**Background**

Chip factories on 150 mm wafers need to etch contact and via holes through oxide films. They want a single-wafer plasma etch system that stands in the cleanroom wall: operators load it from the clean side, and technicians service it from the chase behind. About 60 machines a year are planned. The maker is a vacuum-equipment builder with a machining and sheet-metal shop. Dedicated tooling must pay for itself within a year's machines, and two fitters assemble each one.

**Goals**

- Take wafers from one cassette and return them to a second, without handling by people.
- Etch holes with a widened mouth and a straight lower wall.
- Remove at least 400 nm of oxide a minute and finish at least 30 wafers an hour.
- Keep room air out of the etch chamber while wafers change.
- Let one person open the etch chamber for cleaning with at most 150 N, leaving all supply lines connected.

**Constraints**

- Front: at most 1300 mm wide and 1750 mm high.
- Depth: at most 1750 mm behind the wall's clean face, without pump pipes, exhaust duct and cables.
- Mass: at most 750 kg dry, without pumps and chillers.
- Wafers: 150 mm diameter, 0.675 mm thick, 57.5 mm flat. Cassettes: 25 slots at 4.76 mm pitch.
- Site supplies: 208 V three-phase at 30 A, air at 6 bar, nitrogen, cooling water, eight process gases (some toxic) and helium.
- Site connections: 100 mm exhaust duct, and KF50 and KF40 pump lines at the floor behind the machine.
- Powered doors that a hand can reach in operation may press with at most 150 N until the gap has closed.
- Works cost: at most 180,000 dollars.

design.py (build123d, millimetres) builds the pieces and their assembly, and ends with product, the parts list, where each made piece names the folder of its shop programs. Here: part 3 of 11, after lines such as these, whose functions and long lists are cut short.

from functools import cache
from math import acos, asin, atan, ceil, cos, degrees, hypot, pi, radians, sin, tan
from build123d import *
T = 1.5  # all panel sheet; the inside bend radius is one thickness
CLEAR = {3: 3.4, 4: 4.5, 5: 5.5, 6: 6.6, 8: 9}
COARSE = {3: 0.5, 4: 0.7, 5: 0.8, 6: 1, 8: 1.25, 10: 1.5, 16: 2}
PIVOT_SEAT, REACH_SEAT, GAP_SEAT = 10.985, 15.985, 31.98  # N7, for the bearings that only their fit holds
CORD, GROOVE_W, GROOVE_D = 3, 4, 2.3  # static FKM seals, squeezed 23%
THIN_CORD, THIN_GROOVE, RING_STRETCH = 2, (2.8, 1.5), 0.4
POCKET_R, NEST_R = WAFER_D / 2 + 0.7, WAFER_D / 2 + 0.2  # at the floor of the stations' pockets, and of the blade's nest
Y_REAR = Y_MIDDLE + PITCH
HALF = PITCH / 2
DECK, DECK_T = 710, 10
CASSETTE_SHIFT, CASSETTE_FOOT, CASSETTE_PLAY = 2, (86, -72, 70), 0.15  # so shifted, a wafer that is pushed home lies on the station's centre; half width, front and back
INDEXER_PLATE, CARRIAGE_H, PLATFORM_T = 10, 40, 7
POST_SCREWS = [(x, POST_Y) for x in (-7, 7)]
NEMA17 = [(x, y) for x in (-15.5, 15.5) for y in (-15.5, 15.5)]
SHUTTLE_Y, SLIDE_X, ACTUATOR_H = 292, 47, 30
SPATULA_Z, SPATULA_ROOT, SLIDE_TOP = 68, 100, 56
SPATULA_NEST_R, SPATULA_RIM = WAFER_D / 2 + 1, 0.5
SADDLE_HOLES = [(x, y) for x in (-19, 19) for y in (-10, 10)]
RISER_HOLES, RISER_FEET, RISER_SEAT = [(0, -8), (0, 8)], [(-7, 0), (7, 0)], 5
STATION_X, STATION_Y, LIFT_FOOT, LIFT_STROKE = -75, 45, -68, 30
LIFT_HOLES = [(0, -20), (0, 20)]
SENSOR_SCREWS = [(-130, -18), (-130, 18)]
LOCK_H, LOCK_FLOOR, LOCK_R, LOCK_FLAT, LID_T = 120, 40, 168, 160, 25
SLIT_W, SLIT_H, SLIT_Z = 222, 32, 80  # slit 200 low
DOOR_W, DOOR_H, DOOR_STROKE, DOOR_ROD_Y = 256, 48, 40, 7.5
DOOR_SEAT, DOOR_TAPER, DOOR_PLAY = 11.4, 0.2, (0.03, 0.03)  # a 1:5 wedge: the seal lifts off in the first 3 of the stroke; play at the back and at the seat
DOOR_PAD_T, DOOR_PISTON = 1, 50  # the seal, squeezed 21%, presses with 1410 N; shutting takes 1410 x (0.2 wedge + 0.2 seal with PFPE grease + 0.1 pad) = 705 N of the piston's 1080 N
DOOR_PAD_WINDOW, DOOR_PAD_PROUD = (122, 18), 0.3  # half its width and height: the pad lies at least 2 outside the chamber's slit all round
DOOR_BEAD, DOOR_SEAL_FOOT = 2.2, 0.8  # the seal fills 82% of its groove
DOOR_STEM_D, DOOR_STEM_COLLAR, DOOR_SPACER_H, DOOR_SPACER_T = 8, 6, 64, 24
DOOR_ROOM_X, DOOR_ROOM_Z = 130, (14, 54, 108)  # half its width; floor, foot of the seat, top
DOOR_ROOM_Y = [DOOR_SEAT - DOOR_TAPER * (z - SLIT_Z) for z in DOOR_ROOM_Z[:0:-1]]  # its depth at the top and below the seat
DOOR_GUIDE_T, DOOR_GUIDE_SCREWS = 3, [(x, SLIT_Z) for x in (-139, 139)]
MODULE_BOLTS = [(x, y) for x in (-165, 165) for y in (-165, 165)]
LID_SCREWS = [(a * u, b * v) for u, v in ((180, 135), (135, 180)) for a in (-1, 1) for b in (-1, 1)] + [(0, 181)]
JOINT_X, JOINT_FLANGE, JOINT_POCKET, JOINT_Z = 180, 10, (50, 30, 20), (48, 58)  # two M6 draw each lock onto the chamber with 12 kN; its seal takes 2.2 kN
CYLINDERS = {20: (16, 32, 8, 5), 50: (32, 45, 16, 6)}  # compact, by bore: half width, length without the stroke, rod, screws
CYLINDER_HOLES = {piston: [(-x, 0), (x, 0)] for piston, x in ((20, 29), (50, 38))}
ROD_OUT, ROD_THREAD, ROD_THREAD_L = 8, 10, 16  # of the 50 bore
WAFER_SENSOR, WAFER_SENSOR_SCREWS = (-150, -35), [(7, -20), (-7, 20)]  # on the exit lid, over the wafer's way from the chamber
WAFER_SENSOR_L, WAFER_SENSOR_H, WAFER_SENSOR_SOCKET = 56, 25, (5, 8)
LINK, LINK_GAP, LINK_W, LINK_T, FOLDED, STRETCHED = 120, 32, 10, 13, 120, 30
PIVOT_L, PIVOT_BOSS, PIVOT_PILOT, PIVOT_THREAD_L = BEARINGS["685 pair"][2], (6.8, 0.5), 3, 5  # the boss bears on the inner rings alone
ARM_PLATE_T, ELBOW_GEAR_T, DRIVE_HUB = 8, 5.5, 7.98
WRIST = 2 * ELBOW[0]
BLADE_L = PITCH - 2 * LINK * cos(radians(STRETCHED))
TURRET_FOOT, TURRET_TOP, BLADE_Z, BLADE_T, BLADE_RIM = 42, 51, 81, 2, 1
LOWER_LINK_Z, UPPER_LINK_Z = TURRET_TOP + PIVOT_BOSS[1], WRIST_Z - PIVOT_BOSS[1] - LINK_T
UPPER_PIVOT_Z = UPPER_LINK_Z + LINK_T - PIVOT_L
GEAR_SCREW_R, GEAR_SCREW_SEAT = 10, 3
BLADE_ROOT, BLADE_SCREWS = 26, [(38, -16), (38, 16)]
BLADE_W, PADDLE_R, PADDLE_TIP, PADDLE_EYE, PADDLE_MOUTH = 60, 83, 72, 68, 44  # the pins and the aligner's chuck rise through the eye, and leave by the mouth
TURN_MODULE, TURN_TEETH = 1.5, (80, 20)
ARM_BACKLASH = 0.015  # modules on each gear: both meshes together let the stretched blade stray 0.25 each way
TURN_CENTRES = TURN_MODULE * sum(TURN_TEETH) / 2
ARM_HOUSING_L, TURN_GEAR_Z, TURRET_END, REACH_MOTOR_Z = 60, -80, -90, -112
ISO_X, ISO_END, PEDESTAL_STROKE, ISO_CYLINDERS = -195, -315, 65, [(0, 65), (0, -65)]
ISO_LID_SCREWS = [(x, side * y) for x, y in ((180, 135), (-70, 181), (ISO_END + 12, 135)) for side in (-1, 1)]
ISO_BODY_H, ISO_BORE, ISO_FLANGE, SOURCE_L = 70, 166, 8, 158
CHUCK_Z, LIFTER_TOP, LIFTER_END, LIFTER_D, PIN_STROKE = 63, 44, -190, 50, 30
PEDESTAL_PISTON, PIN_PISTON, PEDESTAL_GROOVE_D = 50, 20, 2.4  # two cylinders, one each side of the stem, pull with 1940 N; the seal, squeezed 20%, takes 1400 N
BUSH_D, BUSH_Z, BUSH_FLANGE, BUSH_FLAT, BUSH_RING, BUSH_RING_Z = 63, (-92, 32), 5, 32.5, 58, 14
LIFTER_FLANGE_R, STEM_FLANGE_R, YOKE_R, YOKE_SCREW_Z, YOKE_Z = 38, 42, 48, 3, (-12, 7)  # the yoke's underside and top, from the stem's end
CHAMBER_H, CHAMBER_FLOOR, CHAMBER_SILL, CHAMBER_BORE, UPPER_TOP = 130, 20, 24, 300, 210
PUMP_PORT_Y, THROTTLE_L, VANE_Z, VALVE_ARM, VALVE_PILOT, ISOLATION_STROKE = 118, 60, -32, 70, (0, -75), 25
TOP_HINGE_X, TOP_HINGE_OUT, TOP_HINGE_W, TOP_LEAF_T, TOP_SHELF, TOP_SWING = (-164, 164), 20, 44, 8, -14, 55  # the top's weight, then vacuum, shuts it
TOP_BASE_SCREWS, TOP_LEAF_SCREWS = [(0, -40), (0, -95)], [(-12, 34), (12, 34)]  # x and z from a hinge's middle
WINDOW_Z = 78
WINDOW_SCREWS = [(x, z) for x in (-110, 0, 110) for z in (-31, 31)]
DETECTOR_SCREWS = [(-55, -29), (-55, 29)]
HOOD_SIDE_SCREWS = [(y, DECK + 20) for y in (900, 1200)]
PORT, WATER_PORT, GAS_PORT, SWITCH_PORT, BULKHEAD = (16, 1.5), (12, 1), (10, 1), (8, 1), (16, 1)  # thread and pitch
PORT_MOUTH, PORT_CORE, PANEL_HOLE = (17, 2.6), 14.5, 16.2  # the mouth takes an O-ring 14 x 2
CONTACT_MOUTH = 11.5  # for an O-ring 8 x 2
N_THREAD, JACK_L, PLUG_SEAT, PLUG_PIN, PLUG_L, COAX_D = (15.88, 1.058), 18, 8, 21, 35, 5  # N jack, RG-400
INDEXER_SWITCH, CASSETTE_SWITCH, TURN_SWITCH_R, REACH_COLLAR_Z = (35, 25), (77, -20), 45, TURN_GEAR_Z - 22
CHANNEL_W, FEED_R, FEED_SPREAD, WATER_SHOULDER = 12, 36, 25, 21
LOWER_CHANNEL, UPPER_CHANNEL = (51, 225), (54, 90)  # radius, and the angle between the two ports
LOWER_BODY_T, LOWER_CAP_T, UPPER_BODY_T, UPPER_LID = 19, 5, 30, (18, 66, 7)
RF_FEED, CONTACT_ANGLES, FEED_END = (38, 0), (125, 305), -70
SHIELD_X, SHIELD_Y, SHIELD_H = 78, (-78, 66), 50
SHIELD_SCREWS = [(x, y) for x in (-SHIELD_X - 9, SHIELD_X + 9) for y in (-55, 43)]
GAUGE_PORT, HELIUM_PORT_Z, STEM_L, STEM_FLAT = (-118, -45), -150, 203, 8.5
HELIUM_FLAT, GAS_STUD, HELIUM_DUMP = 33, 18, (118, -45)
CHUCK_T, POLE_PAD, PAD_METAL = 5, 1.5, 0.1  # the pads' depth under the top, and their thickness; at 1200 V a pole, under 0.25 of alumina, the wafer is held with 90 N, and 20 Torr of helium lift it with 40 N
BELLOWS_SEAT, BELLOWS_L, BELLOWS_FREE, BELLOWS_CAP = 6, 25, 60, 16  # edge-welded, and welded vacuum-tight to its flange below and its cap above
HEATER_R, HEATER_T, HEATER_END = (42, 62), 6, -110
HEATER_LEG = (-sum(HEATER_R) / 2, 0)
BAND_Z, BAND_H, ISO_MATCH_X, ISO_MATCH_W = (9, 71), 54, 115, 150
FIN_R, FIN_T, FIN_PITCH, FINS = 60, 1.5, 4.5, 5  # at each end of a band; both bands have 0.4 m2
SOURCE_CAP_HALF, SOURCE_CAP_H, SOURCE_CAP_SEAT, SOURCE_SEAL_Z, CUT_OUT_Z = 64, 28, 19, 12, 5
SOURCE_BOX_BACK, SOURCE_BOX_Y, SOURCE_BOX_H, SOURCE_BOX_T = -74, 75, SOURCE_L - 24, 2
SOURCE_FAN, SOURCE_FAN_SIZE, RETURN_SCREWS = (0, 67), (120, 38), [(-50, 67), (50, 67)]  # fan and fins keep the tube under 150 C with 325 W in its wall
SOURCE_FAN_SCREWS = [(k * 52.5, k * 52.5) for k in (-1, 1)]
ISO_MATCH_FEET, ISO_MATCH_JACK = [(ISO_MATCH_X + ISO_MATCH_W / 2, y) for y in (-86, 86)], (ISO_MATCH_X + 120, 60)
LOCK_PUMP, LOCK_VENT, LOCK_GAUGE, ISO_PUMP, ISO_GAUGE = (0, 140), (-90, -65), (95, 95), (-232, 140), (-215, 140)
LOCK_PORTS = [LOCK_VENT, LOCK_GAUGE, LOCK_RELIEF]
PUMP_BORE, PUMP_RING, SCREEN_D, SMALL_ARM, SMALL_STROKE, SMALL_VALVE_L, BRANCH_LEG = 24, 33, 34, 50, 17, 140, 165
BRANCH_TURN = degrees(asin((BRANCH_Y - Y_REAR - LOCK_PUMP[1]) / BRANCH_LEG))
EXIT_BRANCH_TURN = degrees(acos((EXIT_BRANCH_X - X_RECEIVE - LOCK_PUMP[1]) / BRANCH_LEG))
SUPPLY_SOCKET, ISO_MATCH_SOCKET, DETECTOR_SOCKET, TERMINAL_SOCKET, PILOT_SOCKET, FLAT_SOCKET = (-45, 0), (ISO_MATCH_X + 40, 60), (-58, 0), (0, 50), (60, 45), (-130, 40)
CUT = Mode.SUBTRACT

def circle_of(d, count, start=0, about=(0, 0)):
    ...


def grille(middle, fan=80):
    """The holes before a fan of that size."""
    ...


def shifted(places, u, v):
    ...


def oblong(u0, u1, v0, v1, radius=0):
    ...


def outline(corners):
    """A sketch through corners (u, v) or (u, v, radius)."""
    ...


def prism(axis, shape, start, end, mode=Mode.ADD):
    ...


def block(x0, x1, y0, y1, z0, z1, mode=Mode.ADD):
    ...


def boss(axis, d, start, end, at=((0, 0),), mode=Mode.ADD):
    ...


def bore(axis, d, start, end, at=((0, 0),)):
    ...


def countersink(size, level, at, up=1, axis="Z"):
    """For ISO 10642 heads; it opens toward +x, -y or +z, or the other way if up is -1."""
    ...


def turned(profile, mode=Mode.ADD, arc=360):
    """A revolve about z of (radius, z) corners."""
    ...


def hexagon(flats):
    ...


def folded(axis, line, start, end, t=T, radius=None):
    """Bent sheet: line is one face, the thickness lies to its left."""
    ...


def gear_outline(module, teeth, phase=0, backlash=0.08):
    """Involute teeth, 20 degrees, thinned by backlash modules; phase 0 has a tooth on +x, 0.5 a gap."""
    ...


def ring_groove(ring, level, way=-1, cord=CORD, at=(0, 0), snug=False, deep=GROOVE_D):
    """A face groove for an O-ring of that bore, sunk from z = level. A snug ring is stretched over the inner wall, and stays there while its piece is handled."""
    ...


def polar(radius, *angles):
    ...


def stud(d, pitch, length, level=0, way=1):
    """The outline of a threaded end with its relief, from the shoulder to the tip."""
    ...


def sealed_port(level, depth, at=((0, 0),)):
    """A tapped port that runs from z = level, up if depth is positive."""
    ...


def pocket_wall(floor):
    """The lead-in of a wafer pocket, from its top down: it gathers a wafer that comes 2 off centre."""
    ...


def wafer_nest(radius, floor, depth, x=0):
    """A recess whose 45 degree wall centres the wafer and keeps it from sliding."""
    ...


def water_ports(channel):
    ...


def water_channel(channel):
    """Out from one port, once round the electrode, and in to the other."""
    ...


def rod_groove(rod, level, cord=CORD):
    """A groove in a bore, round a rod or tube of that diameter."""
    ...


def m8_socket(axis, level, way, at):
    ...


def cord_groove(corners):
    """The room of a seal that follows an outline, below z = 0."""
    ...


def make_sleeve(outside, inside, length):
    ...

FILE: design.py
def make_cassette_platform():
    half, front, back = CASSETTE_FOOT
    nest = oblong(-half - CASSETTE_PLAY, half + CASSETTE_PLAY, CASSETTE_SHIFT + front - CASSETTE_PLAY, CASSETTE_SHIFT + back + CASSETTE_PLAY, 2)
    with BuildPart() as part:
        prism("Z", oblong(-94, 94, -78, 76, 6), -PLATFORM_T, 3)
        prism("Z", nest, 0, 3, CUT)
        prism("Z", oblong(-half - 4, half + 4, back - 2, nest[2][1], 2), 0, 3, CUT)  # it clears the cassette's corners
        bore("Z", CLEAR[4], -PLATFORM_T, 0, POST_SCREWS)
        countersink(4, 0, POST_SCREWS)
        bore("Z", SWITCH_PORT[0], -PLATFORM_T, 0, [CASSETTE_SWITCH])
    return part.part


# ---- Shuttle and load station
def make_spatula_riser():
    height = SPATULA_Z - T - SLIDE_TOP
    with BuildPart() as part:
        block(-12, 12, -15, 15, 0, height)
        bore("Z", 3, 0, height, RISER_HOLES)
        bore("Z", CLEAR[3], 0, height, RISER_FEET)
        bore("Z", 6.5, RISER_SEAT, height, RISER_FEET)
    return part.part


def spatula_blank():
    """Open to the left, so that it leaves the raised aligner chuck sideways."""
    tip, end, edge = -79, SPATULA_ROOT + 15, SLIDE_X + 12
    with BuildPart() as part:
        prism("Z", [(-34, tip, 3), (34, tip, 3), (42, -30, 20), (42, 70, 10), (edge, 84, 5), (edge, end, 3), (20, end, 3), (-34, 78, 5), (-34, 19, 3), (19, 19, 18), (19, -19, 18), (-34, -19, 3)], -T, SPATULA_RIM)
        bore("Z", CLEAR[3], -T, SPATULA_RIM, shifted(RISER_HOLES, SLIDE_X, SPATULA_ROOT))
    return part.part


def make_spatula():
    with BuildPart() as part:
        add(spatula_blank())
        wafer_nest(SPATULA_NEST_R, 0, SPATULA_RIM)
    return part.part


STATION_SCREWS = [(STATION_X + v, STATION_Y + u) for u, v in SADDLE_HOLES]


def make_station_bracket():
    with BuildPart() as part:
        folded("Y", [(STATION_X - 20, ACTUATOR_H), (-46, ACTUATOR_H), (-46, LIFT_FOOT - 3), (15, LIFT_FOOT - 3)], -29, 70, 3)
        block(-50, 15, 29, 70, LIFT_FOOT - 3, LIFT_FOOT + 15, CUT)
        bore("Z", CLEAR[4], ACTUATOR_H, ACTUATOR_H + 3, STATION_SCREWS)
        bore("Z", CLEAR[4], LIFT_FOOT - 3, LIFT_FOOT, LIFT_HOLES)
    return part.part


def make_aligner_chuck():
    with BuildPart() as part:
        turned([(2.5, 0), (7, 0), (7, 22), (15, 22), (15, 27), (13, 27), (13, 26.5), (1, 26.5), (1, 8), (2.5, 8)])
        bore("X", 3, 0, 7, [(0, 4)])
    return part.part


def make_flat_sensor():
    with BuildPart() as part:
        prism("Y", [(-140, 0), (-120, 0), (-120, 62), (-62, 62), (-62, 76), (-100, 76), (-100, 102), (-62, 102), (-62, 116), (-140, 116)], -10, 10)
        block(-140, -120, -25, 25, 0, 4)
        bore("Z", CLEAR[4], 0, 4, SENSOR_SCREWS)
        m8_socket("Y", 10, -1, FLAT_SOCKET)
    return part.part


# ---- Locks. The outer door is at -y, the inner door at +x (entrance) or -x (exit).
def door_seat(angle):
    return Rot(0, 0, angle) * Pos(0, -HALF)


def slit(width=SLIT_W, radius=6):
    return oblong(-width / 2, width / 2, SLIT_Z - SLIT_H / 2, SLIT_Z + SLIT_H / 2, radius)


@cache
def door_room():
    """Pocket with its slanted seat, slit, stem bore and cylinder holes, from the lock's outer face."""
    with BuildPart() as part:
        (shallow, deep), (low, foot, top) = DOOR_ROOM_Y, DOOR_ROOM_Z
        prism("X", [(0, low), (deep, low), (deep, foot), (shallow, top), (0, top)], -HALF, HALF)
        prism("Y", oblong(-DOOR_ROOM_X, DOOR_ROOM_X, low, top, 5), 0, deep, Mode.INTERSECT)
        prism("Y", slit(), 0, 80)
        boss("Z", DOOR_STEM_D + 0.2, 0, 14, [(0, DOOR_ROD_Y)])
        boss("Z", 11.3, 0, 2.6, [(0, DOOR_ROD_Y)])
        boss("Z", 6, 0, 10.5, shifted(CYLINDER_HOLES[DOOR_PISTON], 0, DOOR_ROD_Y))
    return part.part


ARM_BOLTS, BUSH_SCREWS = circle_of(74, 3, 90), polar(BUSH_D / 2 + 4.5, 0, 135, 225)
ISO_CYLINDER_SCREWS = [hole for at in ISO_CYLINDERS for hole in shifted(CYLINDER_HOLES[PEDESTAL_PISTON], *at)]
LOCK_ROOM = [(-LOCK_R, -LOCK_FLAT, 30), (LOCK_R, -LOCK_FLAT, 30), (LOCK_R, LOCK_R, LOCK_R - 8), (-LOCK_R, LOCK_R, LOCK_R - 8)]
ISO_ROOM = [(ISO_X - 100, -100, 95), (0, -100), (0, 100), (ISO_X - 100, 100, 95)]
SEAL_R, SEAL_FLAT = LOCK_R + 4.5, LOCK_FLAT + 4.5
EXIT_SEAL = [(-SEAL_R, -SEAL_FLAT, 34), (SEAL_R, -SEAL_FLAT, 34), (SEAL_R, SEAL_R, SEAL_R - 8), (-SEAL_R, SEAL_R, SEAL_R - 8)]
ENTRANCE_SEAL = EXIT_SEAL[:3] + [(-90, SEAL_R, 60), (-160, 106, 20), (ISO_X - 106, 106, 95), (ISO_X - 106, -106, 95), (-SEAL_R, -106, 10)]
DOOR_SEAL, DOOR_FACE = oblong(-115.5, 115.5, -20, 20, 9), Pos(0, DOOR_SEAT - DOOR_PLAY[1]) * Rot(degrees(atan(DOOR_TAPER)) - 90, 0, 0)


def valve_bolts(turn, at=(0, 0)):
    return circle_of(58, 3, 60 + turn, at)


def joint_pocket(inner_door, level):
    """Room for a screw and its key behind the flange that meets the chamber, in x and z."""
    (length, height, _), side = JOINT_POCKET, inner_door / 90
    return oblong(*sorted(side * (HALF - JOINT_FLANGE - x) for x in (0, length)), level - height / 2, level + height / 2, 5)

def lock_body(left, inner_door, lid_seal, valve_turn, joint_z):
    block(left, HALF, -HALF, HALF, 0, LOCK_H)
    prism("Z", LOCK_ROOM, LOCK_FLOOR, LOCK_H, CUT)
    for angle in (0, inner_door):
        add(door_seat(angle) * door_room(), mode=CUT)
    for side in (-1, 1):
        prism("Y", joint_pocket(inner_door, joint_z), side * (HALF - JOINT_POCKET[2]), side * HALF, CUT)
        bore("X", CLEAR[6], inner_door / 90 * (HALF - JOINT_FLANGE), inner_door / 90 * HALF, [(side * JOINT_X, joint_z)])
    bore("Y", 5, -HALF, 12 - HALF, DOOR_GUIDE_SCREWS)
    bore("Z", 29, 0, LOCK_FLOOR)
    bore("Z", 38, 0, 8)
    bore("Z", 5, 0, 14, ARM_BOLTS)
    bore("Z", 8, 0, 20, MODULE_BOLTS)
    add(Pos(0, 0, LOCK_H) * cord_groove(lid_seal), mode=CUT)
    bore("Z", PUMP_BORE, 0, LOCK_FLOOR, [LOCK_PUMP])
    bore("Z", SCREEN_D + 0.4, LOCK_FLOOR - 2, LOCK_FLOOR, [LOCK_PUMP])
    bore("Z", 5, 0, 12, valve_bolts(valve_turn, LOCK_PUMP))
    sealed_port(0, 17, LOCK_PORTS)
    bore("Z", PORT_CORE, 0, LOCK_FLOOR, LOCK_PORTS)


def make_entrance_lock():
    with BuildPart() as part:
        lock_body(ISO_END, 90, ENTRANCE_SEAL, BRANCH_TURN, JOINT_Z[0])
        bore("Z", 5, LOCK_H - 14, LOCK_H, ISO_LID_SCREWS)
        prism("Z", ISO_ROOM, LOCK_FLOOR, LOCK_H, CUT)
        bore("Z", BUSH_D, 0, LOCK_FLOOR, [(ISO_X, 0)])
        bore("Z", 4, 0, 11, shifted(BUSH_SCREWS, ISO_X, 0))
        bore("Z", 6, 0, 15, shifted(ISO_CYLINDER_SCREWS, ISO_X, 0))
        bore("X", 4, ISO_END, ISO_END + 12, shifted(HOOD_SIDE_SCREWS, -Y_REAR, -DECK))
        bore("Z", 20, 0, LOCK_H, [ISO_PUMP])
        bore("Z", 5, 0, 12, valve_bolts(0, ISO_PUMP))
        ring_groove(PUMP_RING, LOCK_H, at=ISO_PUMP, snug=True)
        sealed_port(0, 17, shifted([HEATER_LEG], ISO_X, 0))
        bore("Z", PORT_CORE, 0, LOCK_FLOOR, shifted([HEATER_LEG], ISO_X, 0))
    return part.part


def make_exit_lock():
    with BuildPart() as part:
        lock_body(-HALF, -90, EXIT_SEAL, EXIT_BRANCH_TURN + 90, JOINT_Z[1])
        bore("Z", 6, LOCK_H - 27, LOCK_H, LID_SCREWS)
    return part.part


ISO_BOLTS = circle_of(200, 4)


def make_entrance_lid():
    with BuildPart() as part:
        block(ISO_END + 1, HALF - 1, 1 - HALF, HALF - 1, 0, LID_T)
        bore("Z", CLEAR[5], 0, LID_T, ISO_LID_SCREWS)
        bore("Z", 10, LID_T - 5, LID_T, ISO_LID_SCREWS)
        bore("Z", ISO_BORE, 0, LID_T, [(ISO_X, 0)])
        bore("Z", 5, LID_T - 14, LID_T, shifted(ISO_BOLTS + ISO_MATCH_FEET, ISO_X, 0))
        ring_groove(180, LID_T, at=(ISO_X, 0))
        bore("Y", PORT_CORE, 65, HALF, [(ISO_PUMP[0], LID_T / 2)])  # the isotropic chamber is pumped through the lid
        bore("Y", PORT[0], HALF - 17, HALF, [(ISO_PUMP[0], LID_T / 2)])
        bore("Z", PUMP_BORE, 0, LID_T / 2, [ISO_PUMP])
        sealed_port(LID_T, -18, [ISO_GAUGE])  # its foot opens into the pump's bore
    return part.part


def make_exit_lid():
    with BuildPart() as part:
        prism("Z", oblong(1 - HALF, HALF - 1, 1 - HALF, HALF - 1, 6), 0, LID_T)
        bore("Z", CLEAR[6], 0, LID_T, LID_SCREWS)
        bore("Z", 5, LID_T - 13, LID_T, shifted(WAFER_SENSOR_SCREWS, *WAFER_SENSOR))
    return part.part


def make_wafer_sensor():
    """Its lens looks down through the lid."""
    with BuildPart() as part:
        prism("Z", oblong(-15, 15, -WAFER_SENSOR_L / 2, WAFER_SENSOR_L / 2, 4), 0, WAFER_SENSOR_H)
        chamfer(part.edges().group_by(Axis.Z)[-1], 1)
        bore("Z", CLEAR[5], 0, WAFER_SENSOR_H, WAFER_SENSOR_SCREWS)
        bore("Z", 10, WAFER_SENSOR_H - 5, WAFER_SENSOR_H, WAFER_SENSOR_SCREWS)
        bore("Z", 14, 0, 2)
        m8_socket("Y", WAFER_SENSOR_L / 2, -1, WAFER_SENSOR_SOCKET)
    return part.part


def pad_window(less=0):
    x, z = (half - less for half in DOOR_PAD_WINDOW)
    return oblong(-x, x, -z, z, 9 - less)


def make_lock_door():
    """The middle of its back stands up through the pad, so that the plasma meets anodised aluminium only."""
    x, z, back, face = DOOR_W / 2, DOOR_H / 2, DOOR_PLAY[0] + DOOR_PAD_T, DOOR_SEAT - DOOR_PLAY[1]
    with BuildPart() as part:
        prism("X", [(back, -z), (face + DOOR_TAPER * z, -z), (face - DOOR_TAPER * z, z), (back, z)], -x, x)
        prism("Y", oblong(-x, x, -z, z, 6), 0, DOOR_ROOM_Y[1], Mode.INTERSECT)
        prism("Y", pad_window(0.2), DOOR_PLAY[0] + DOOR_PAD_PROUD, back)
        bore("Z", 5, -z, 12 - z, [(0, DOOR_ROD_Y)])
        add(DOOR_FACE * cord_groove(DOOR_SEAL), mode=CUT)
    return part.part


def make_door_seal():
    """Vulcanised to the floor and walls of the door's groove; its bead has room to swell into."""
    line, crest = outline(DOOR_SEAL).wire(), CORD - GROOVE_D
    with BuildPart() as part:
        with BuildSketch(Plane(line @ 0, x_dir=(0, 0, 1), z_dir=line % 0)):
            add(outline(oblong(-GROOVE_D, DOOR_SEAL_FOOT - GROOVE_D, -GROOVE_W / 2, GROOVE_W / 2)))
            add(outline(oblong(-GROOVE_D, crest - DOOR_BEAD / 2, -DOOR_BEAD / 2, DOOR_BEAD / 2)))
            with Locations((crest - DOOR_BEAD / 2, 0)):
                Circle(DOOR_BEAD / 2)
        sweep(path=line)
    return part.part


DOOR_STEM_Z = DOOR_STROKE + ROD_OUT - DOOR_SPACER_H
DOOR_STEM_L = SLIT_Z - DOOR_H / 2 - DOOR_STEM_Z
DOOR_CYLINDER_END = -CYLINDERS[DOOR_PISTON][1] - DOOR_STROKE


def make_door_stem():
    """It carries the door through the lock's seal; the cylinder's own rod stays in the air."""
    r = DOOR_STEM_D / 2
    with BuildPart() as part:
        turned([(0, -13), *stud(ROD_THREAD, COARSE[ROD_THREAD], 13, way=-1)[::-1], (8, 0), (8, DOOR_STEM_COLLAR), (r, DOOR_STEM_COLLAR), (r, DOOR_STEM_L - 1.5), (r - 0.5, DOOR_STEM_L),
                *stud(5, COARSE[5], 9, DOOR_STEM_L), (0, DOOR_STEM_L + 9)])
        for side in (-1, 1):
            block(side * 6.5, side * 9, -8, 8, 0, DOOR_STEM_COLLAR, CUT)
    return part.part


def make_door_spacer():
    """It holds the cylinder more than a stroke away from the lock and keeps the stem's O-ring in; spanners reach rod and stem between its legs."""
    ear = CYLINDER_HOLES[DOOR_PISTON][1][0] + 7
    side = [(ear, 0, 1), (ear, -DOOR_SPACER_H, 1), (26, -DOOR_SPACER_H, 1), (26, -6, 9)]
    with BuildPart() as part:
        prism("Y", side[::-1] + [(-x, z, r) for x, z, r in side], -DOOR_SPACER_T / 2, DOOR_SPACER_T / 2)
        bore("Z", DOOR_STEM_D + 0.5, -6, 0)
        bore("Z", 7, -DOOR_SPACER_H, 0, CYLINDER_HOLES[DOOR_PISTON])
    return part.part


def make_door_pad():
    """A frame on which the door's back glides. Its sides never leave the lands beside the slit, and its edges have a lead-in."""
    with BuildPart() as part:
        prism("Y", oblong(-DOOR_W / 2, DOOR_W / 2, -DOOR_H / 2, DOOR_H / 2, 6), DOOR_PLAY[0], DOOR_PLAY[0] + DOOR_PAD_T)
        prism("Y", pad_window(), 0, 2 * DOOR_PAD_T, CUT)
        chamfer(part.edges().group_by(Axis.Y)[0], DOOR_PAD_PROUD)
    return part.part


def make_door_guide():
    """It backs an outer door against its wedge, as the chamber's face does an inner one."""
    with BuildPart() as part:
        prism("Y", oblong(-DOOR_ROOM_X - 16, DOOR_ROOM_X + 16, DOOR_ROOM_Z[0] - 6, DOOR_ROOM_Z[2] + 6, 6), -DOOR_GUIDE_T, 0)
        prism("Y", slit(), -DOOR_GUIDE_T, 0, CUT)
        bore("Y", CLEAR[5], -DOOR_GUIDE_T, 0, DOOR_GUIDE_SCREWS)
    return part.part


def make_port_screen():
    with BuildPart() as part:
        boss("Z", SCREEN_D, 0, T)
        bore("Z", 3.4, 0, T, [(0, 0)] + circle_of(10, 6) + circle_of(20, 12))
    return part.part


# ---- Transfer arm: two parallelograms, geared together at the elbow, carry the blade along a radius
MOTOR_PLATE_SCREWS = circle_of(47, 4, 45)


def make_arm_housing():
    end = -ARM_HOUSING_L
    with BuildPart() as part:
        turned([(18.5, 0), (45, 0), (45, -8), (28, -8), (28, end), (18.5, end), (18.5, end + 7), (16.5, end + 7), (16.5, -7), (18.5, -7)])
        bore("Z", CLEAR[5], -8, 0, ARM_BOLTS)
        bore("Z", 4, end, end + 11, MOTOR_PLATE_SCREWS)
    return part.part


def make_arm_motor_plate():
    with BuildPart() as part:
        prism("Z", oblong(-TURN_SWITCH_R - 11, TURN_CENTRES + 24, -24, 24, 8), -5, 0)
        bore("Z", SWITCH_PORT[0], -5, 0, [(-TURN_SWITCH_R, 0)])
        bore("Z", 34, -5, 0)
        bore("Z", 22.4, -5, 0, [(TURN_CENTRES, 0)])  # the motor is pushed into mesh before its screws are tightened
        bore("Z", CLEAR[4], -5, 0, MOTOR_PLATE_SCREWS)
        bore("Z", CLEAR[3], -5, 0, shifted(NEMA17, TURN_CENTRES, 0))
    return part.part


def pivot_seats(at, face, back):
    """For the pins: a boss on that face, a reamed pilot, and M4 through to the back."""
    (d, height), way = PIVOT_BOSS, 1 if face > back else -1
    boss("Z", d, face, face + way * height, at)
    bore("Z", 4, face, back, at)
    bore("Z", 5, face + way * height, face - way * PIVOT_PILOT, at)


def make_turret():
    seat = REACH_SEAT / 2
    with BuildPart() as part:
        turned([(seat, TURRET_END), (12.5, TURRET_END), (12.5, 0), (14, 0), (14, TURRET_FOOT), (42, TURRET_FOOT), (42, TURRET_TOP), (seat, TURRET_TOP), (seat, TURRET_TOP - 5),
                (7, TURRET_TOP - 5), (7, TURRET_TOP - 10), (6, TURRET_TOP - 10), (6, TURRET_END + 5), (seat, TURRET_END + 5)])
        pivot_seats([(-LINK_GAP, 0)], TURRET_TOP, TURRET_FOOT)
        block(12, 13, -5, 5, TURRET_END, TURRET_END + 10, CUT)
    return part.part


def make_turret_gear():
    with BuildPart() as part:
        prism("Z", gear_outline(TURN_MODULE, TURN_TEETH[0], 0, ARM_BACKLASH), 0, 9)
        boss("Z", 28.5, 9, -ARM_HOUSING_L - TURN_GEAR_Z)
        boss("Z", 56, REACH_MOTOR_Z - TURN_GEAR_Z, 0)
        bore("Z", 25, -40, 40)
        bore("X", 5, 0, 30, [(0, -5)])
        bore("X", 6, 0, 30, [(0, REACH_COLLAR_Z - TURN_GEAR_Z)])  # the key reaches the reach shaft's set screw
        bore("X", SWITCH_PORT[0], -30, 0, [(0, REACH_COLLAR_Z - TURN_GEAR_Z)])
        bore("Z", 10, 0, 9, [(0, -TURN_SWITCH_R)])  # the home mark
        bore("Z", 3, REACH_MOTOR_Z - TURN_GEAR_Z, REACH_MOTOR_Z - TURN_GEAR_Z + 10, circle_of(47, 4, 45))
    return part.part


def make_turn_pinion():
    with BuildPart() as part:
        prism("Z", gear_outline(TURN_MODULE, TURN_TEETH[1], 0.5, ARM_BACKLASH), 0, 10)
        boss("Z", 17, -8, 0)
        bore("Z", 5, -8, 10)
        bore("X", 3, 0, 9, [(0, -4)])
    return part.part


def make_reach_shaft():
    end, top = REACH_MOTOR_Z + 4, LOWER_LINK_Z + LINK_T
    with BuildPart() as part:
        turned([(3, end), (8.5, end), (8.5, TURRET_END - 1), (5.2, TURRET_END - 1), (5.2, TURRET_END), (4, TURRET_END), (4, top), (0, top), (0, end + 13), (3, end + 13)])
        bore("X", 3, 0, 9, [(0, REACH_COLLAR_Z)])
        block(-9, -7, -6, 6, end, TURRET_END - 1, CUT)  # the home mark
        with Locations(Rot(0, 0, FOLDED)):
            block(-5, -3.5, -4, 4, LOWER_LINK_Z + 4, top, CUT)
    return part.part


def link_bar():
    block(0, LINK, -LINK_W / 2, LINK_W / 2, 0, LINK_T)
    boss("Z", 17, 0, LINK_T, [(0, 0), (LINK, 0)])
    bore("Z", PIVOT_SEAT, 0, LINK_T, [(LINK, 0)])


def make_drive_link():
    with BuildPart() as part:
        link_bar()
        boss("Z", 10.4, -PIVOT_BOSS[1], 0)
        bore("Z", DRIVE_HUB, -1, LINK_T)  # shrunk on
        bore("X", 3, -9, 0, [(0, LINK_T / 2)])
    return part.part


def make_arm_link():
    with BuildPart() as part:
        link_bar()
        bore("Z", PIVOT_SEAT, 0, LINK_T)
        bore("Z", 3, 0, LINK_T, [(GEAR_SCREW_R, 0)])
    return part.part


def elbow_gear(phase):
    with BuildPart() as part:
        prism("Z", gear_outline(1, LINK_GAP, phase, ARM_BACKLASH), 0, ELBOW_GEAR_T)
        boss("Z", 10.95, -1, 0)
        bore("Z", 8, -1, 7)
        bore("Z", CLEAR[3], 0, 7, [(GEAR_SCREW_R, 0)])
        bore("Z", 6, GEAR_SCREW_SEAT, 7, [(GEAR_SCREW_R, 0)])
    return part.part


def make_lower_elbow_gear():
    return elbow_gear((180 - FOLDED) * LINK_GAP / 360 % 1)


def make_upper_elbow_gear():
    return elbow_gear(((180 - FOLDED) * LINK_GAP / 360 + 0.5) % 1)


def make_elbow_plate():
    with BuildPart() as part:
        prism("Z", oblong(-LINK_GAP - 9, 9, -9, 9, 8), 0, ARM_PLATE_T)
        pivot_seats([(0, 0), (-LINK_GAP, 0)], ARM_PLATE_T, 0)
    return part.part


def make_elbow_spacer():
    return make_sleeve(PIVOT_BOSS[0], 5.1, UPPER_PIVOT_Z - LOWER_LINK_Z - PIVOT_L)


ELBOW_PIN_L, WRIST_PIN_L = UPPER_PIVOT_Z + PIVOT_L - LOWER_LINK_Z + PIVOT_PILOT, PIVOT_L + PIVOT_PILOT


def pivot_pin(length):
    """5 g5. Screwed down and locked, it clamps the inner rings together, which gives the pairs their preload."""
    with BuildPart() as part:
        turned([(0, -length - PIVOT_THREAD_L), *stud(4, COARSE[4], PIVOT_THREAD_L, -length, -1)[::-1], (2.497, -length), (2.497, 0), (PIVOT_BOSS[0] / 2, 0), (PIVOT_BOSS[0] / 2, 2), (0, 2)])
        block(-4, 4, -0.8, 0.8, 1, 2, CUT)
    return part.part


def make_elbow_pin():
    return pivot_pin(ELBOW_PIN_L)


def make_wrist_pin():
    return pivot_pin(WRIST_PIN_L)


def make_wrist_plate():
    """The blade hangs under it."""
    side = [(-LINK_GAP - 8, 8, 6), (8, 8, 20), (BLADE_ROOT + 4, 22, 6), (BLADE_ROOT + 18, 22, 4)]
    with BuildPart() as part:
        prism("Z", [(x, -y, r) for x, y, r in side] + side[::-1], 0, ARM_PLATE_T)
        pivot_seats([(0, 0), (-LINK_GAP, 0)], 0, ARM_PLATE_T)
        bore("Z", 3, 0, ARM_PLATE_T, BLADE_SCREWS)
    return part.part


def blade_blank():
    """A round paddle, wider than the wafer, on a flat shank."""
    top = BLADE_T + BLADE_RIM
    with BuildSketch() as paddle:
        Circle(PADDLE_R)
        Rectangle(BLADE_L - BLADE_ROOT, BLADE_W, align=(Align.MAX, Align.CENTER))
        split(bisect_by=Plane.YZ.offset(PADDLE_TIP), keep=Keep.BOTTOM)
        Circle(PADDLE_EYE / 2, mode=CUT)
        Rectangle(PADDLE_R, PADDLE_MOUTH, align=(Align.MIN, Align.CENTER), mode=CUT)
        fillet([corner for corner in paddle.vertices() if abs(corner.Y) > 1], 4)
    with BuildPart() as part:
        prism("Z", Pos(BLADE_L, 0) * paddle.sketch, 0, top)
        bore("Z", CLEAR[3], 0, top, BLADE_SCREWS)
        bore("Z", 8, 0, top, [(-WRIST - LINK_GAP, 0)])  # the shoulder pin and its driver pass
    return part.part


def make_blade():
    with BuildPart() as part:
        add(blade_blank())
        wafer_nest(NEST_R, BLADE_T, BLADE_RIM, BLADE_L)
    return part.part


# ---- Pin lifter, under the pedestal and under the chuck
PIN_CIRCLE = 32
LIFT_PINS = circle_of(PIN_CIRCLE, 3)
SPIDER_TOP, SPIDER_END = LIFTER_TOP - PIN_STROKE - 1, LIFTER_END + BELLOWS_SEAT + BELLOWS_L + BELLOWS_CAP
SPIDER_GUIDE = (SPIDER_END + PIN_STROKE + 3, 4)
TUBE_RING, LIFTER_THREAD, LIFTER_THREAD_L = 42, (LIFTER_D, 1.5), 15


def lifter_tube(flange):
    seat, (room, neck) = LIFTER_END + BELLOWS_SEAT, SPIDER_GUIDE
    turned([(22.1, seat), (22.1, LIFTER_END), (flange, LIFTER_END), (flange, LIFTER_END + 12), (LIFTER_D / 2, LIFTER_END + 12), (LIFTER_D / 2, LIFTER_TOP - 2.9), (LIFTER_D / 2 - 1, LIFTER_TOP - 2.3),
            (LIFTER_D / 2 - 1, LIFTER_TOP), (19.5, LIFTER_TOP), (19.5, neck), (6.5, neck), (6.5, room), (14, room), (14, seat)])
    bore("Z", 5, LIFTER_END, LIFTER_END + 12, CYLINDER_HOLES[PIN_PISTON])


def make_pedestal_stem():
    with BuildPart() as part:
        lifter_tube(STEM_FLANGE_R)
    return part.part


def make_lifter_tube():
    """Helium enters at a collar, and rises round the spider and the pins to the chuck's grooves. Before the wafer is released, the dump valve lets it out of the second port into the chamber."""
    with BuildPart() as part:
        lifter_tube(LIFTER_FLANGE_R)
        turned(oblong(LIFTER_D / 2, HELIUM_FLAT + 2, LIFTER_END + 12, HELIUM_PORT_Z + 12))
        block(HELIUM_FLAT, LIFTER_D, -15, 15, HELIUM_PORT_Z - 10, HELIUM_PORT_Z + 12, CUT)
        block(-15, 15, -LIFTER_D, -HELIUM_FLAT, HELIUM_PORT_Z - 10, HELIUM_PORT_Z + 12, CUT)
        bore("X", GAS_PORT[0], 0, LIFTER_D, [(0, HELIUM_PORT_Z)])
        bore("Y", GAS_PORT[0], -LIFTER_D, 0, [(0, HELIUM_PORT_Z)])
    return part.part


def make_bellows_flange():
    with BuildPart() as part:
        turned(oblong(4.5, 22, 0, BELLOWS_SEAT))
        ring_groove(33, BELLOWS_SEAT, snug=True)
    return part.part


def make_lifter_bellows():
    return make_sleeve(24, 11, BELLOWS_L)


def make_bellows_cap():
    with BuildPart() as part:
        turned([(0, 0), (12, 0), (12, 2), (6, 2), (6, BELLOWS_CAP), *stud(5, COARSE[5], 9, BELLOWS_CAP), (0, BELLOWS_CAP + 9)])
        bore("Z", 5, 0, 12)
    return part.part


def make_lifter_spider():
    with BuildPart() as part:
        turned([(0, SPIDER_END), (6, SPIDER_END), (6, SPIDER_TOP - 6), (19, SPIDER_TOP - 6), (19, SPIDER_TOP), (0, SPIDER_TOP)])
        bore("Z", 5, SPIDER_END, SPIDER_END + 13)
        bore("Z", 3, SPIDER_TOP - 6, SPIDER_TOP, LIFT_PINS)
    return part.part


def make_lift_pin():
    length = CHUCK_Z - 0.5 - SPIDER_TOP
    with BuildPart() as part:
        turned([(0, -6), (1.1, -6), (1.5, -5.6), (1.5, length, 1), (0, length)])  # its foot is threaded M3
    return part.part


# ---- Isotropic module
HEATER_Z, HEATER_SCREWS = LOCK_FLOOR + 2, circle_of(sum(HEATER_R), 3, 90)


def make_pedestal():
    """Raised, its rim shuts the isotropic chamber off from the lock."""
    rim = LOCK_H - PEDESTAL_STROKE
    with BuildPart() as part:
        turned([(0, LIFTER_TOP), (LIFTER_D / 2, LIFTER_TOP), (LIFTER_D / 2, LIFTER_TOP - 10), (29, LIFTER_TOP - 10), (29, LOCK_FLOOR + 2), (95, LOCK_FLOOR + 2), (95, rim), (81, rim), (81, CHUCK_Z + 3),
                *pocket_wall(CHUCK_Z), (POCKET_R, CHUCK_Z), (0, CHUCK_Z)])
        bore("Z", 3.5, LIFTER_TOP, CHUCK_Z, LIFT_PINS)
        ring_groove(180, rim, deep=PEDESTAL_GROOVE_D)
        ring_groove(TUBE_RING, LIFTER_TOP, 1, THIN_CORD, snug=True)
        turned(oblong(HEATER_R[0] - 0.2, HEATER_R[1] + 0.2, HEATER_Z, HEATER_Z + HEATER_T), CUT)
        bore("Z", 4, HEATER_Z, HEATER_Z + HEATER_T + 9, HEATER_SCREWS)
    return part.part


def make_pedestal_heater():
    """Its leads and thermocouple come out to the air through the leg."""
    with BuildPart() as part:
        turned(oblong(*HEATER_R, HEATER_Z, HEATER_Z + HEATER_T))
        boss("Z", 8, HEATER_END, HEATER_Z, [HEATER_LEG])
        bore("Z", CLEAR[4], HEATER_Z, HEATER_Z + HEATER_T, HEATER_SCREWS)
        countersink(4, HEATER_Z, HEATER_SCREWS, -1)
    return part.part


def make_heater_gland():
    with BuildPart() as part:
        boss("Z", PORT[0], 0, 12)
        prism("Z", hexagon(22), -16, 0)
        bore("Z", 8.06, -16, 12)
    return part.part


def make_pedestal_bush():
    """Two rings in its bore seal the stem, and one round it the lock's floor."""
    low, high = BUSH_Z
    with BuildPart() as part:
        boss("Z", BUSH_D - 0.06, low, high)
        chamfer(part.edges().group_by(Axis.Z)[-1], 1)
        boss("Z", BUSH_D + 17, -BUSH_FLANGE, 0)
        for side in (-1, 1):
            block(-BUSH_D, BUSH_D, side * BUSH_FLAT, side * BUSH_D, -BUSH_FLANGE, 0, CUT)
        bore("Z", LIFTER_D + 0.2, low, high)
        for level in (6, 22):
            rod_groove(LIFTER_D, level)
        turned(oblong(BUSH_D / 2 - GROOVE_D, BUSH_D / 2, BUSH_RING_Z - GROOVE_W / 2, BUSH_RING_Z + GROOVE_W / 2), CUT)
        bore("Z", CLEAR[4], -BUSH_FLANGE, 0, BUSH_SCREWS)
    return part.part


def make_pedestal_yoke():
    """The stem's flange stands in its recess, at whatever angle the stem has screwed home; two set screws keep it there."""
    (low, high), end = YOKE_Z, ISO_CYLINDERS[0][1] + 13
    side = [(14, -end, 8), (YOKE_R, -24, 20), (YOKE_R, 24, 20), (14, end, 8)]
    with BuildPart() as part:
        prism("Z", side + [(-x, -y, r) for x, y, r in side], low, high)
        bore("Z", 2 * LIFTER_FLANGE_R, low, 0)
        bore("Z", 2 * STEM_FLANGE_R + 0.4, 0, high)
        bore("Z", ROD_THREAD, low, high, ISO_CYLINDERS)
        bore("X", 5, -YOKE_R, YOKE_R, [(0, YOKE_SCREW_Z)])
    return part.part


SOURCE_POSTS = circle_of(156, 4, 45)


def make_isotropic_chamber():
    with BuildPart() as part:
        turned([(88, 0), (108, 0), (108, ISO_FLANGE), (93, ISO_FLANGE), (93, ISO_BODY_H), (25.1, ISO_BODY_H), (25.1, ISO_BODY_H - 8), (21, ISO_BODY_H - 8), (21, 50), (ISO_BORE / 2, 36), (ISO_BORE / 2, 4.2), (88, 4.2)])
        bore("Z", CLEAR[5], 0, ISO_FLANGE, ISO_BOLTS)
        rod_groove(50, ISO_BODY_H - 4)
        bore("Z", 6, ISO_BODY_H - 14, ISO_BODY_H, SOURCE_POSTS)
    return part.part


def make_isotropic_baffle():
    with BuildPart() as part:
        boss("Z", 175, 0, 4)
        bore("Z", 5, 0, 4, circle_of(50, 6) + circle_of(95, 12) + circle_of(140, 18))
    return part.part


def make_source_tube():
    return make_sleeve(50, 42, SOURCE_L)


def make_source_electrode():
    """A finned band, potted on the tube; the thick middle fin takes the RF rod."""
    root = 29
    with BuildPart() as part:
        turned(oblong(25.2, FIN_R, 0, BAND_H))
        for k in range(FINS):
            for low in (FIN_T + k * FIN_PITCH, BAND_H - (k + 1) * FIN_PITCH):
                turned(oblong(root, FIN_R, low, low + FIN_PITCH - FIN_T), CUT)
        bore("X", 5, FIN_R - 9, FIN_R, [(0, BAND_H / 2)])
    return part.part


def make_source_rod():
    """Screwed into a band; its other end plugs into the match."""
    length = ISO_MATCH_X + 10 - FIN_R
    with BuildPart() as part:
        turned([(0, -length), (3, -length), (4, 2 - length), (4, 0), *stud(5, COARSE[5], 5.5), (0, 5.5)])
    return part.part


def make_source_chassis():
    """Floor and end wall of the RF box. Screwed to the match and clamped on the chamber, it is the RF current's way back."""
    t = SOURCE_BOX_T
    with BuildPart() as part:
        folded("Y", [(SOURCE_BOX_BACK, 0), (ISO_MATCH_X, 0), (ISO_MATCH_X, SOURCE_BOX_H)], -SOURCE_BOX_Y, SOURCE_BOX_Y, t)
        bore("Z", 56, 0, t)
        bore("Z", CLEAR[6], 0, t, SOURCE_POSTS)
        bore("X", 26, ISO_MATCH_X - t, ISO_MATCH_X, [(0, z + BAND_H / 2) for z in BAND_Z])
        bore("X", CLEAR[5], ISO_MATCH_X - t, ISO_MATCH_X, RETURN_SCREWS)
    return part.part


def make_source_shield():
    """It shuts tube, bands and rods in, up to the match's face. The fan blows across them, in at one grille and out at the other."""
    t, y, top, end = SOURCE_BOX_T, SOURCE_BOX_Y, SOURCE_BOX_H, ISO_MATCH_X - SOURCE_BOX_T
    with BuildPart() as part:
        folded("X", [(y, t), (y, top), (-y, top), (-y, t)], SOURCE_BOX_BACK + 2 * t, end, t)
        folded("Y", [(end, top), (SOURCE_BOX_BACK, top), (SOURCE_BOX_BACK, t)], 2 * t - y, y - 2 * t, t)
        prism("Y", [(end - t, t), (end, t), (end, 2 * t)], -y, y, CUT)
        bore("Z", 56, top - t, top)
        bore("Z", CLEAR[5], top - t, top, SOURCE_POSTS)
        bore("Y", 8, -y, y, grille(SOURCE_FAN, SOURCE_FAN_SIZE[0]))
        bore("Y", CLEAR[4], -y, 0, shifted(SOURCE_FAN_SCREWS, *SOURCE_FAN))
    return part.part

def make_isotropic_match():
    with BuildPart() as part:
        prism("Z", oblong(ISO_MATCH_X, ISO_MATCH_X + ISO_MATCH_W, -75, 75, 4), 0, 200)
        block(ISO_MATCH_X + 8, ISO_MATCH_X + ISO_MATCH_W - 8, -95, 95, 0, 3)
        boss("Y", N_THREAD[0], 75, 75 + JACK_L, [ISO_MATCH_JACK])
        bore("X", 8, ISO_MATCH_X, ISO_MATCH_X + 12, [(0, ISO_BODY_H + z + BAND_H / 2) for z in BAND_Z])
        bore("X", 5, ISO_MATCH_X, ISO_MATCH_X + 12, shifted(RETURN_SCREWS, 0, ISO_BODY_H))
        bore("Z", CLEAR[5], 0, 3, ISO_MATCH_FEET)
        m8_socket("Y", 75, -1, ISO_MATCH_SOCKET)
    return part.part


def make_source_post():
    length = SOURCE_BOX_H - 2 * SOURCE_BOX_T
    with BuildPart() as part:
        prism("Z", hexagon(13), 0, length)
        boss("Z", 6, -10, 0)
        bore("Z", 5, length - 14, length)
    return part.part


def make_source_cap():
    """It leaves the tube 0.4 of end play to grow in."""
    half = SOURCE_CAP_HALF
    with BuildPart() as part:
        prism("Z", oblong(-half, half, -half, half, 8), 0, SOURCE_CAP_H)
        bore("Z", 50.2, 0, SOURCE_SEAL_Z + 4.4)
        bore("Z", GAS_PORT[0], 0, SOURCE_CAP_H)
        bore("Z", CLEAR[5], 0, SOURCE_CAP_H, SOURCE_POSTS)
        bore("Z", 10, SOURCE_CAP_SEAT, SOURCE_CAP_H, SOURCE_POSTS)
        bore("Y", 5, -half, 0, [(0, CUT_OUT_Z)])
        bore("Y", 6, -half, 12 - half, [(0, CUT_OUT_Z)])
        rod_groove(50, SOURCE_SEAL_Z)
    return part.part


def make_thermal_switch():
    """Its sprung tip bears on the tube, just under the upper seal."""
    with BuildPart() as part:
        boss("Z", 4, 25 - SOURCE_CAP_HALF, 0)
        boss("Z", 6, -8, 0)
        prism("Z", hexagon(8), 0, 16)
    return part.part


# ---- Main chamber
LOWER_BOLTS, ELECTRODE_BOLTS = circle_of(126, 4, 45), circle_of(150, 4, 45)
GAS_HOLE, GAS_HOLE_RINGS = 0.6, [(19 * k, 6 * k) for k in range(1, 9)]  # circle and count
SHOWER_SCREWS, HOUSING_BOLTS = circle_of(186, 6, 30), circle_of(233, 4)
THROTTLE_BOLTS = circle_of(90, 4, 45)
WINDOW_SEATS = [Rot(0, 0, angle) * Pos(0, -HALF, WINDOW_Z) for angle in (90, 180)]
SLIT_SEATS = [Rot(0, 0, angle) * Pos(0, -HALF) for angle in (0, -90)]
CHAMBER_SLIT, WINDOW_OPENING = slit(SLIT_W + 18, 9), oblong(-90, 90, WINDOW_Z - 13, WINDOW_Z + 13, 10)  # the slit's round corners lie outside the standard opening
CHAMBER_RINGS = ((312, CHAMBER_H), (145, CHAMBER_FLOOR))
WINDOW_SEAL, SLIT_SEAL = oblong(-95, 95, -17.5, 17.5, 12), oblong(-DOOR_ROOM_X - 6, DOOR_ROOM_X + 6, 7, 114, 10)


def make_lower_chamber():
    with BuildPart() as part:
        block(-HALF, HALF, -HALF, HALF, 0, CHAMBER_H)
        bore("Z", CHAMBER_BORE, CHAMBER_SILL, CHAMBER_H)
        bore("Z", 187, CHAMBER_FLOOR, CHAMBER_SILL)  # seat of the lower insulator
        for axis, level in zip("XY", JOINT_Z):
            prism(axis, CHAMBER_SLIT, -HALF, 0, CUT)
            bore(axis, 6, -HALF, 14 - HALF, [(-JOINT_X, level), (JOINT_X, level)])
            prism(axis, WINDOW_OPENING, 0, HALF, CUT)
            bore(axis, 4, HALF - 12, HALF, shifted(WINDOW_SCREWS, 0, WINDOW_Z))
        bore("Z", 100, 0, CHAMBER_FLOOR)
        bore("Z", 9.1, 0, CHAMBER_FLOOR, LOWER_BOLTS)
        bore("Z", 50, 0, CHAMBER_SILL, [(0, PUMP_PORT_Y)])
        bore("Z", 5, 0, 12, shifted(THROTTLE_BOLTS, 0, PUMP_PORT_Y))
        bore("Z", 8, 0, 20, MODULE_BOLTS)
        bore("Y", 8, HALF - 20, HALF, [hole for x in TOP_HINGE_X for hole in shifted(TOP_BASE_SCREWS, x, CHAMBER_H)])
        bore("Z", 4, 0, 12, SHIELD_SCREWS)
        sealed_port(0, CHAMBER_SILL, [GAUGE_PORT, HELIUM_DUMP])
        for ring, level in CHAMBER_RINGS:
            ring_groove(ring, level, snug=level == CHAMBER_H)
        add([seat * Rot(90, 0, 0) * cord_groove(seal) for seats, seal in ((WINDOW_SEATS, WINDOW_SEAL), (SLIT_SEATS, SLIT_SEAL)) for seat in seats], mode=CUT)
    return part.part


PANE, PANE_T, WINDOW_T, WINDOW_LIGHT = oblong(-100, 100, -22, 22, 12), 8, 14, oblong(-90, 90, -13, 13, 10)
PANE_PLAY = 0.2  # the pane floats between two O-rings, each squeezed 17%, and touches neither frame nor chamber
PANE_ROOM = PANE_T + 2 * PANE_PLAY
FILTER_HALF, FILTER_T = (97, 20), 1.5


def make_window_pane():
    with BuildPart() as part:
        prism("Y", PANE, -PANE_T, 0)
    return part.part


def filter_outline(play=0):
    x, z = (half + play for half in FILTER_HALF)
    return oblong(-x, x, -z, z, 12 + play)


def make_window_filter():
    """It stops ultraviolet and RF, and passes the endpoint's 405 and 520 nm. Conductive adhesive earths its mesh on the bare step of the frame."""
    with BuildPart() as part:
        prism("Y", filter_outline(), 0, FILTER_T)
    return part.part


def make_window_frame():
    with BuildPart() as part:
        prism("Y", oblong(-140, 140, -40, 40, 3), -WINDOW_T, 0)
        prism("Y", oblong(-100.3, 100.3, -22.3, 22.3, 12), -PANE_ROOM, 0, CUT)
        add(Pos(0, -PANE_ROOM) * Rot(-90, 0, 0) * cord_groove(WINDOW_SEAL), mode=CUT)
        prism("Y", filter_outline(0.3), -WINDOW_T, FILTER_T - WINDOW_T, CUT)
        prism("Y", WINDOW_LIGHT, -WINDOW_T, 0, CUT)
        bore("Y", CLEAR[4], -WINDOW_T, 0, WINDOW_SCREWS)
        bore("Y", 4, -WINDOW_T, 0, DETECTOR_SCREWS)
    return part.part


def make_endpoint_detector():
    with BuildPart() as part:
        block(-85, -25, -18, -14, -36, 36)
        prism("Y", oblong(-85, -25, -22, 22, 4), -95, -18)
        bore("Y", CLEAR[4], -18, -14, DETECTOR_SCREWS)
        m8_socket("X", -25, -1, DETECTOR_SOCKET)
    return part.part


LOWER_SEAT, UPPER_SEAT = [(85.2, 38), (85.2, 14), (48, 14)], [(55, 38), (100.3, 38), (100.3, 0)]  # the electrodes' ground seats


def make_lower_insulator():
    with BuildPart() as part:
        turned([(48, 0), (92, 0), (92, 38), *LOWER_SEAT])
        bore("Z", 7, 0, 14, LOWER_BOLTS)
    return part.part


CHUCK_CONTACTS = polar(FEED_R, *CONTACT_ANGLES)
ELECTRODE_Z = LIFTER_TOP - 10


def make_lower_electrode():
    with BuildPart() as part:
        boss("Z", 170, 0, LOWER_BODY_T)
        prism("Z", water_channel(LOWER_CHANNEL), 10, LOWER_BODY_T, CUT)
        bore("Z", LIFTER_D, 0, 10)
        bore("Z", PORT[0] + 1, 10, LOWER_BODY_T, water_ports(LOWER_CHANNEL))
        sealed_port(0, 10, water_ports(LOWER_CHANNEL))
        bore("Z", GAS_PORT[0], 0, LOWER_BODY_T, CHUCK_CONTACTS)
        bore("Z", CONTACT_MOUTH, 0, PORT_MOUTH[1], CHUCK_CONTACTS)
        bore("Z", 6, 0, LOWER_BODY_T, LOWER_BOLTS + [RF_FEED])
        bore("Z", 3.5, 0, LOWER_BODY_T, LIFT_PINS)
        ring_groove(145, 0, 1)
        ring_groove(TUBE_RING, 10, 1, THIN_CORD, snug=True)
    return part.part


def make_lower_electrode_cap():
    """Vacuum-brazed over the water channel."""
    with BuildPart() as part:
        boss("Z", 170, 0, LOWER_CAP_T)
        bore("Z", 7.5, 0, LOWER_CAP_T, CHUCK_CONTACTS)
        bore("Z", 3.5, 0, LOWER_CAP_T, LIFT_PINS)
    return part.part


def make_water_post():
    """It insulates the hose from the live electrode. Its shoulder shuts an O-ring into the port's mouth; the other end has a barb and spanner flats."""
    end = FEED_END - ELECTRODE_Z
    with BuildPart() as part:
        turned([(3.5, end), (4.8, end), (5.6, end + 4), (5, end + 4), (5, end + 12), (8, end + 15), (8, -12), (WATER_SHOULDER / 2, -8), (WATER_SHOULDER / 2, 0), *stud(*PORT, 10), (3.5, 10)])
        for side in (-1, 1):
            block(side * 7, side * 9, -6, 6, end + 12, end + 28, CUT)
    return part.part


def make_chuck_contact():
    """Its collar shuts an O-ring into the port's mouth, its sleeve enters the ceramic, and its sprung tip bears on a pole's pad."""
    base = LOWER_BODY_T + LOWER_CAP_T
    pole = base + CHUCK_T - POLE_PAD - PAD_METAL
    with BuildPart() as part:
        boss("Z", 12, FEED_END - ELECTRODE_Z, 0)
        boss("Z", 16, -5, 0)
        boss("Z", 8.4, 0, PORT_MOUTH[1])
        boss("Z", GAS_PORT[0], PORT_MOUTH[1], 10)
        boss("Z", 7, 10, base - 1)
        boss("Z", 4, 10, pole - 1)
        boss("Z", 2, 10, pole)
    return part.part


def make_rf_rod():
    end = 11 - SHIELD_H - ELECTRODE_Z
    with BuildPart() as part:
        turned([(0, end), (5, end), (5, 0), *stud(6, COARSE[6], 12), (0, 12)])
        bore("Z", 3, end, end + 8)  # for the jack's split pin
    return part.part
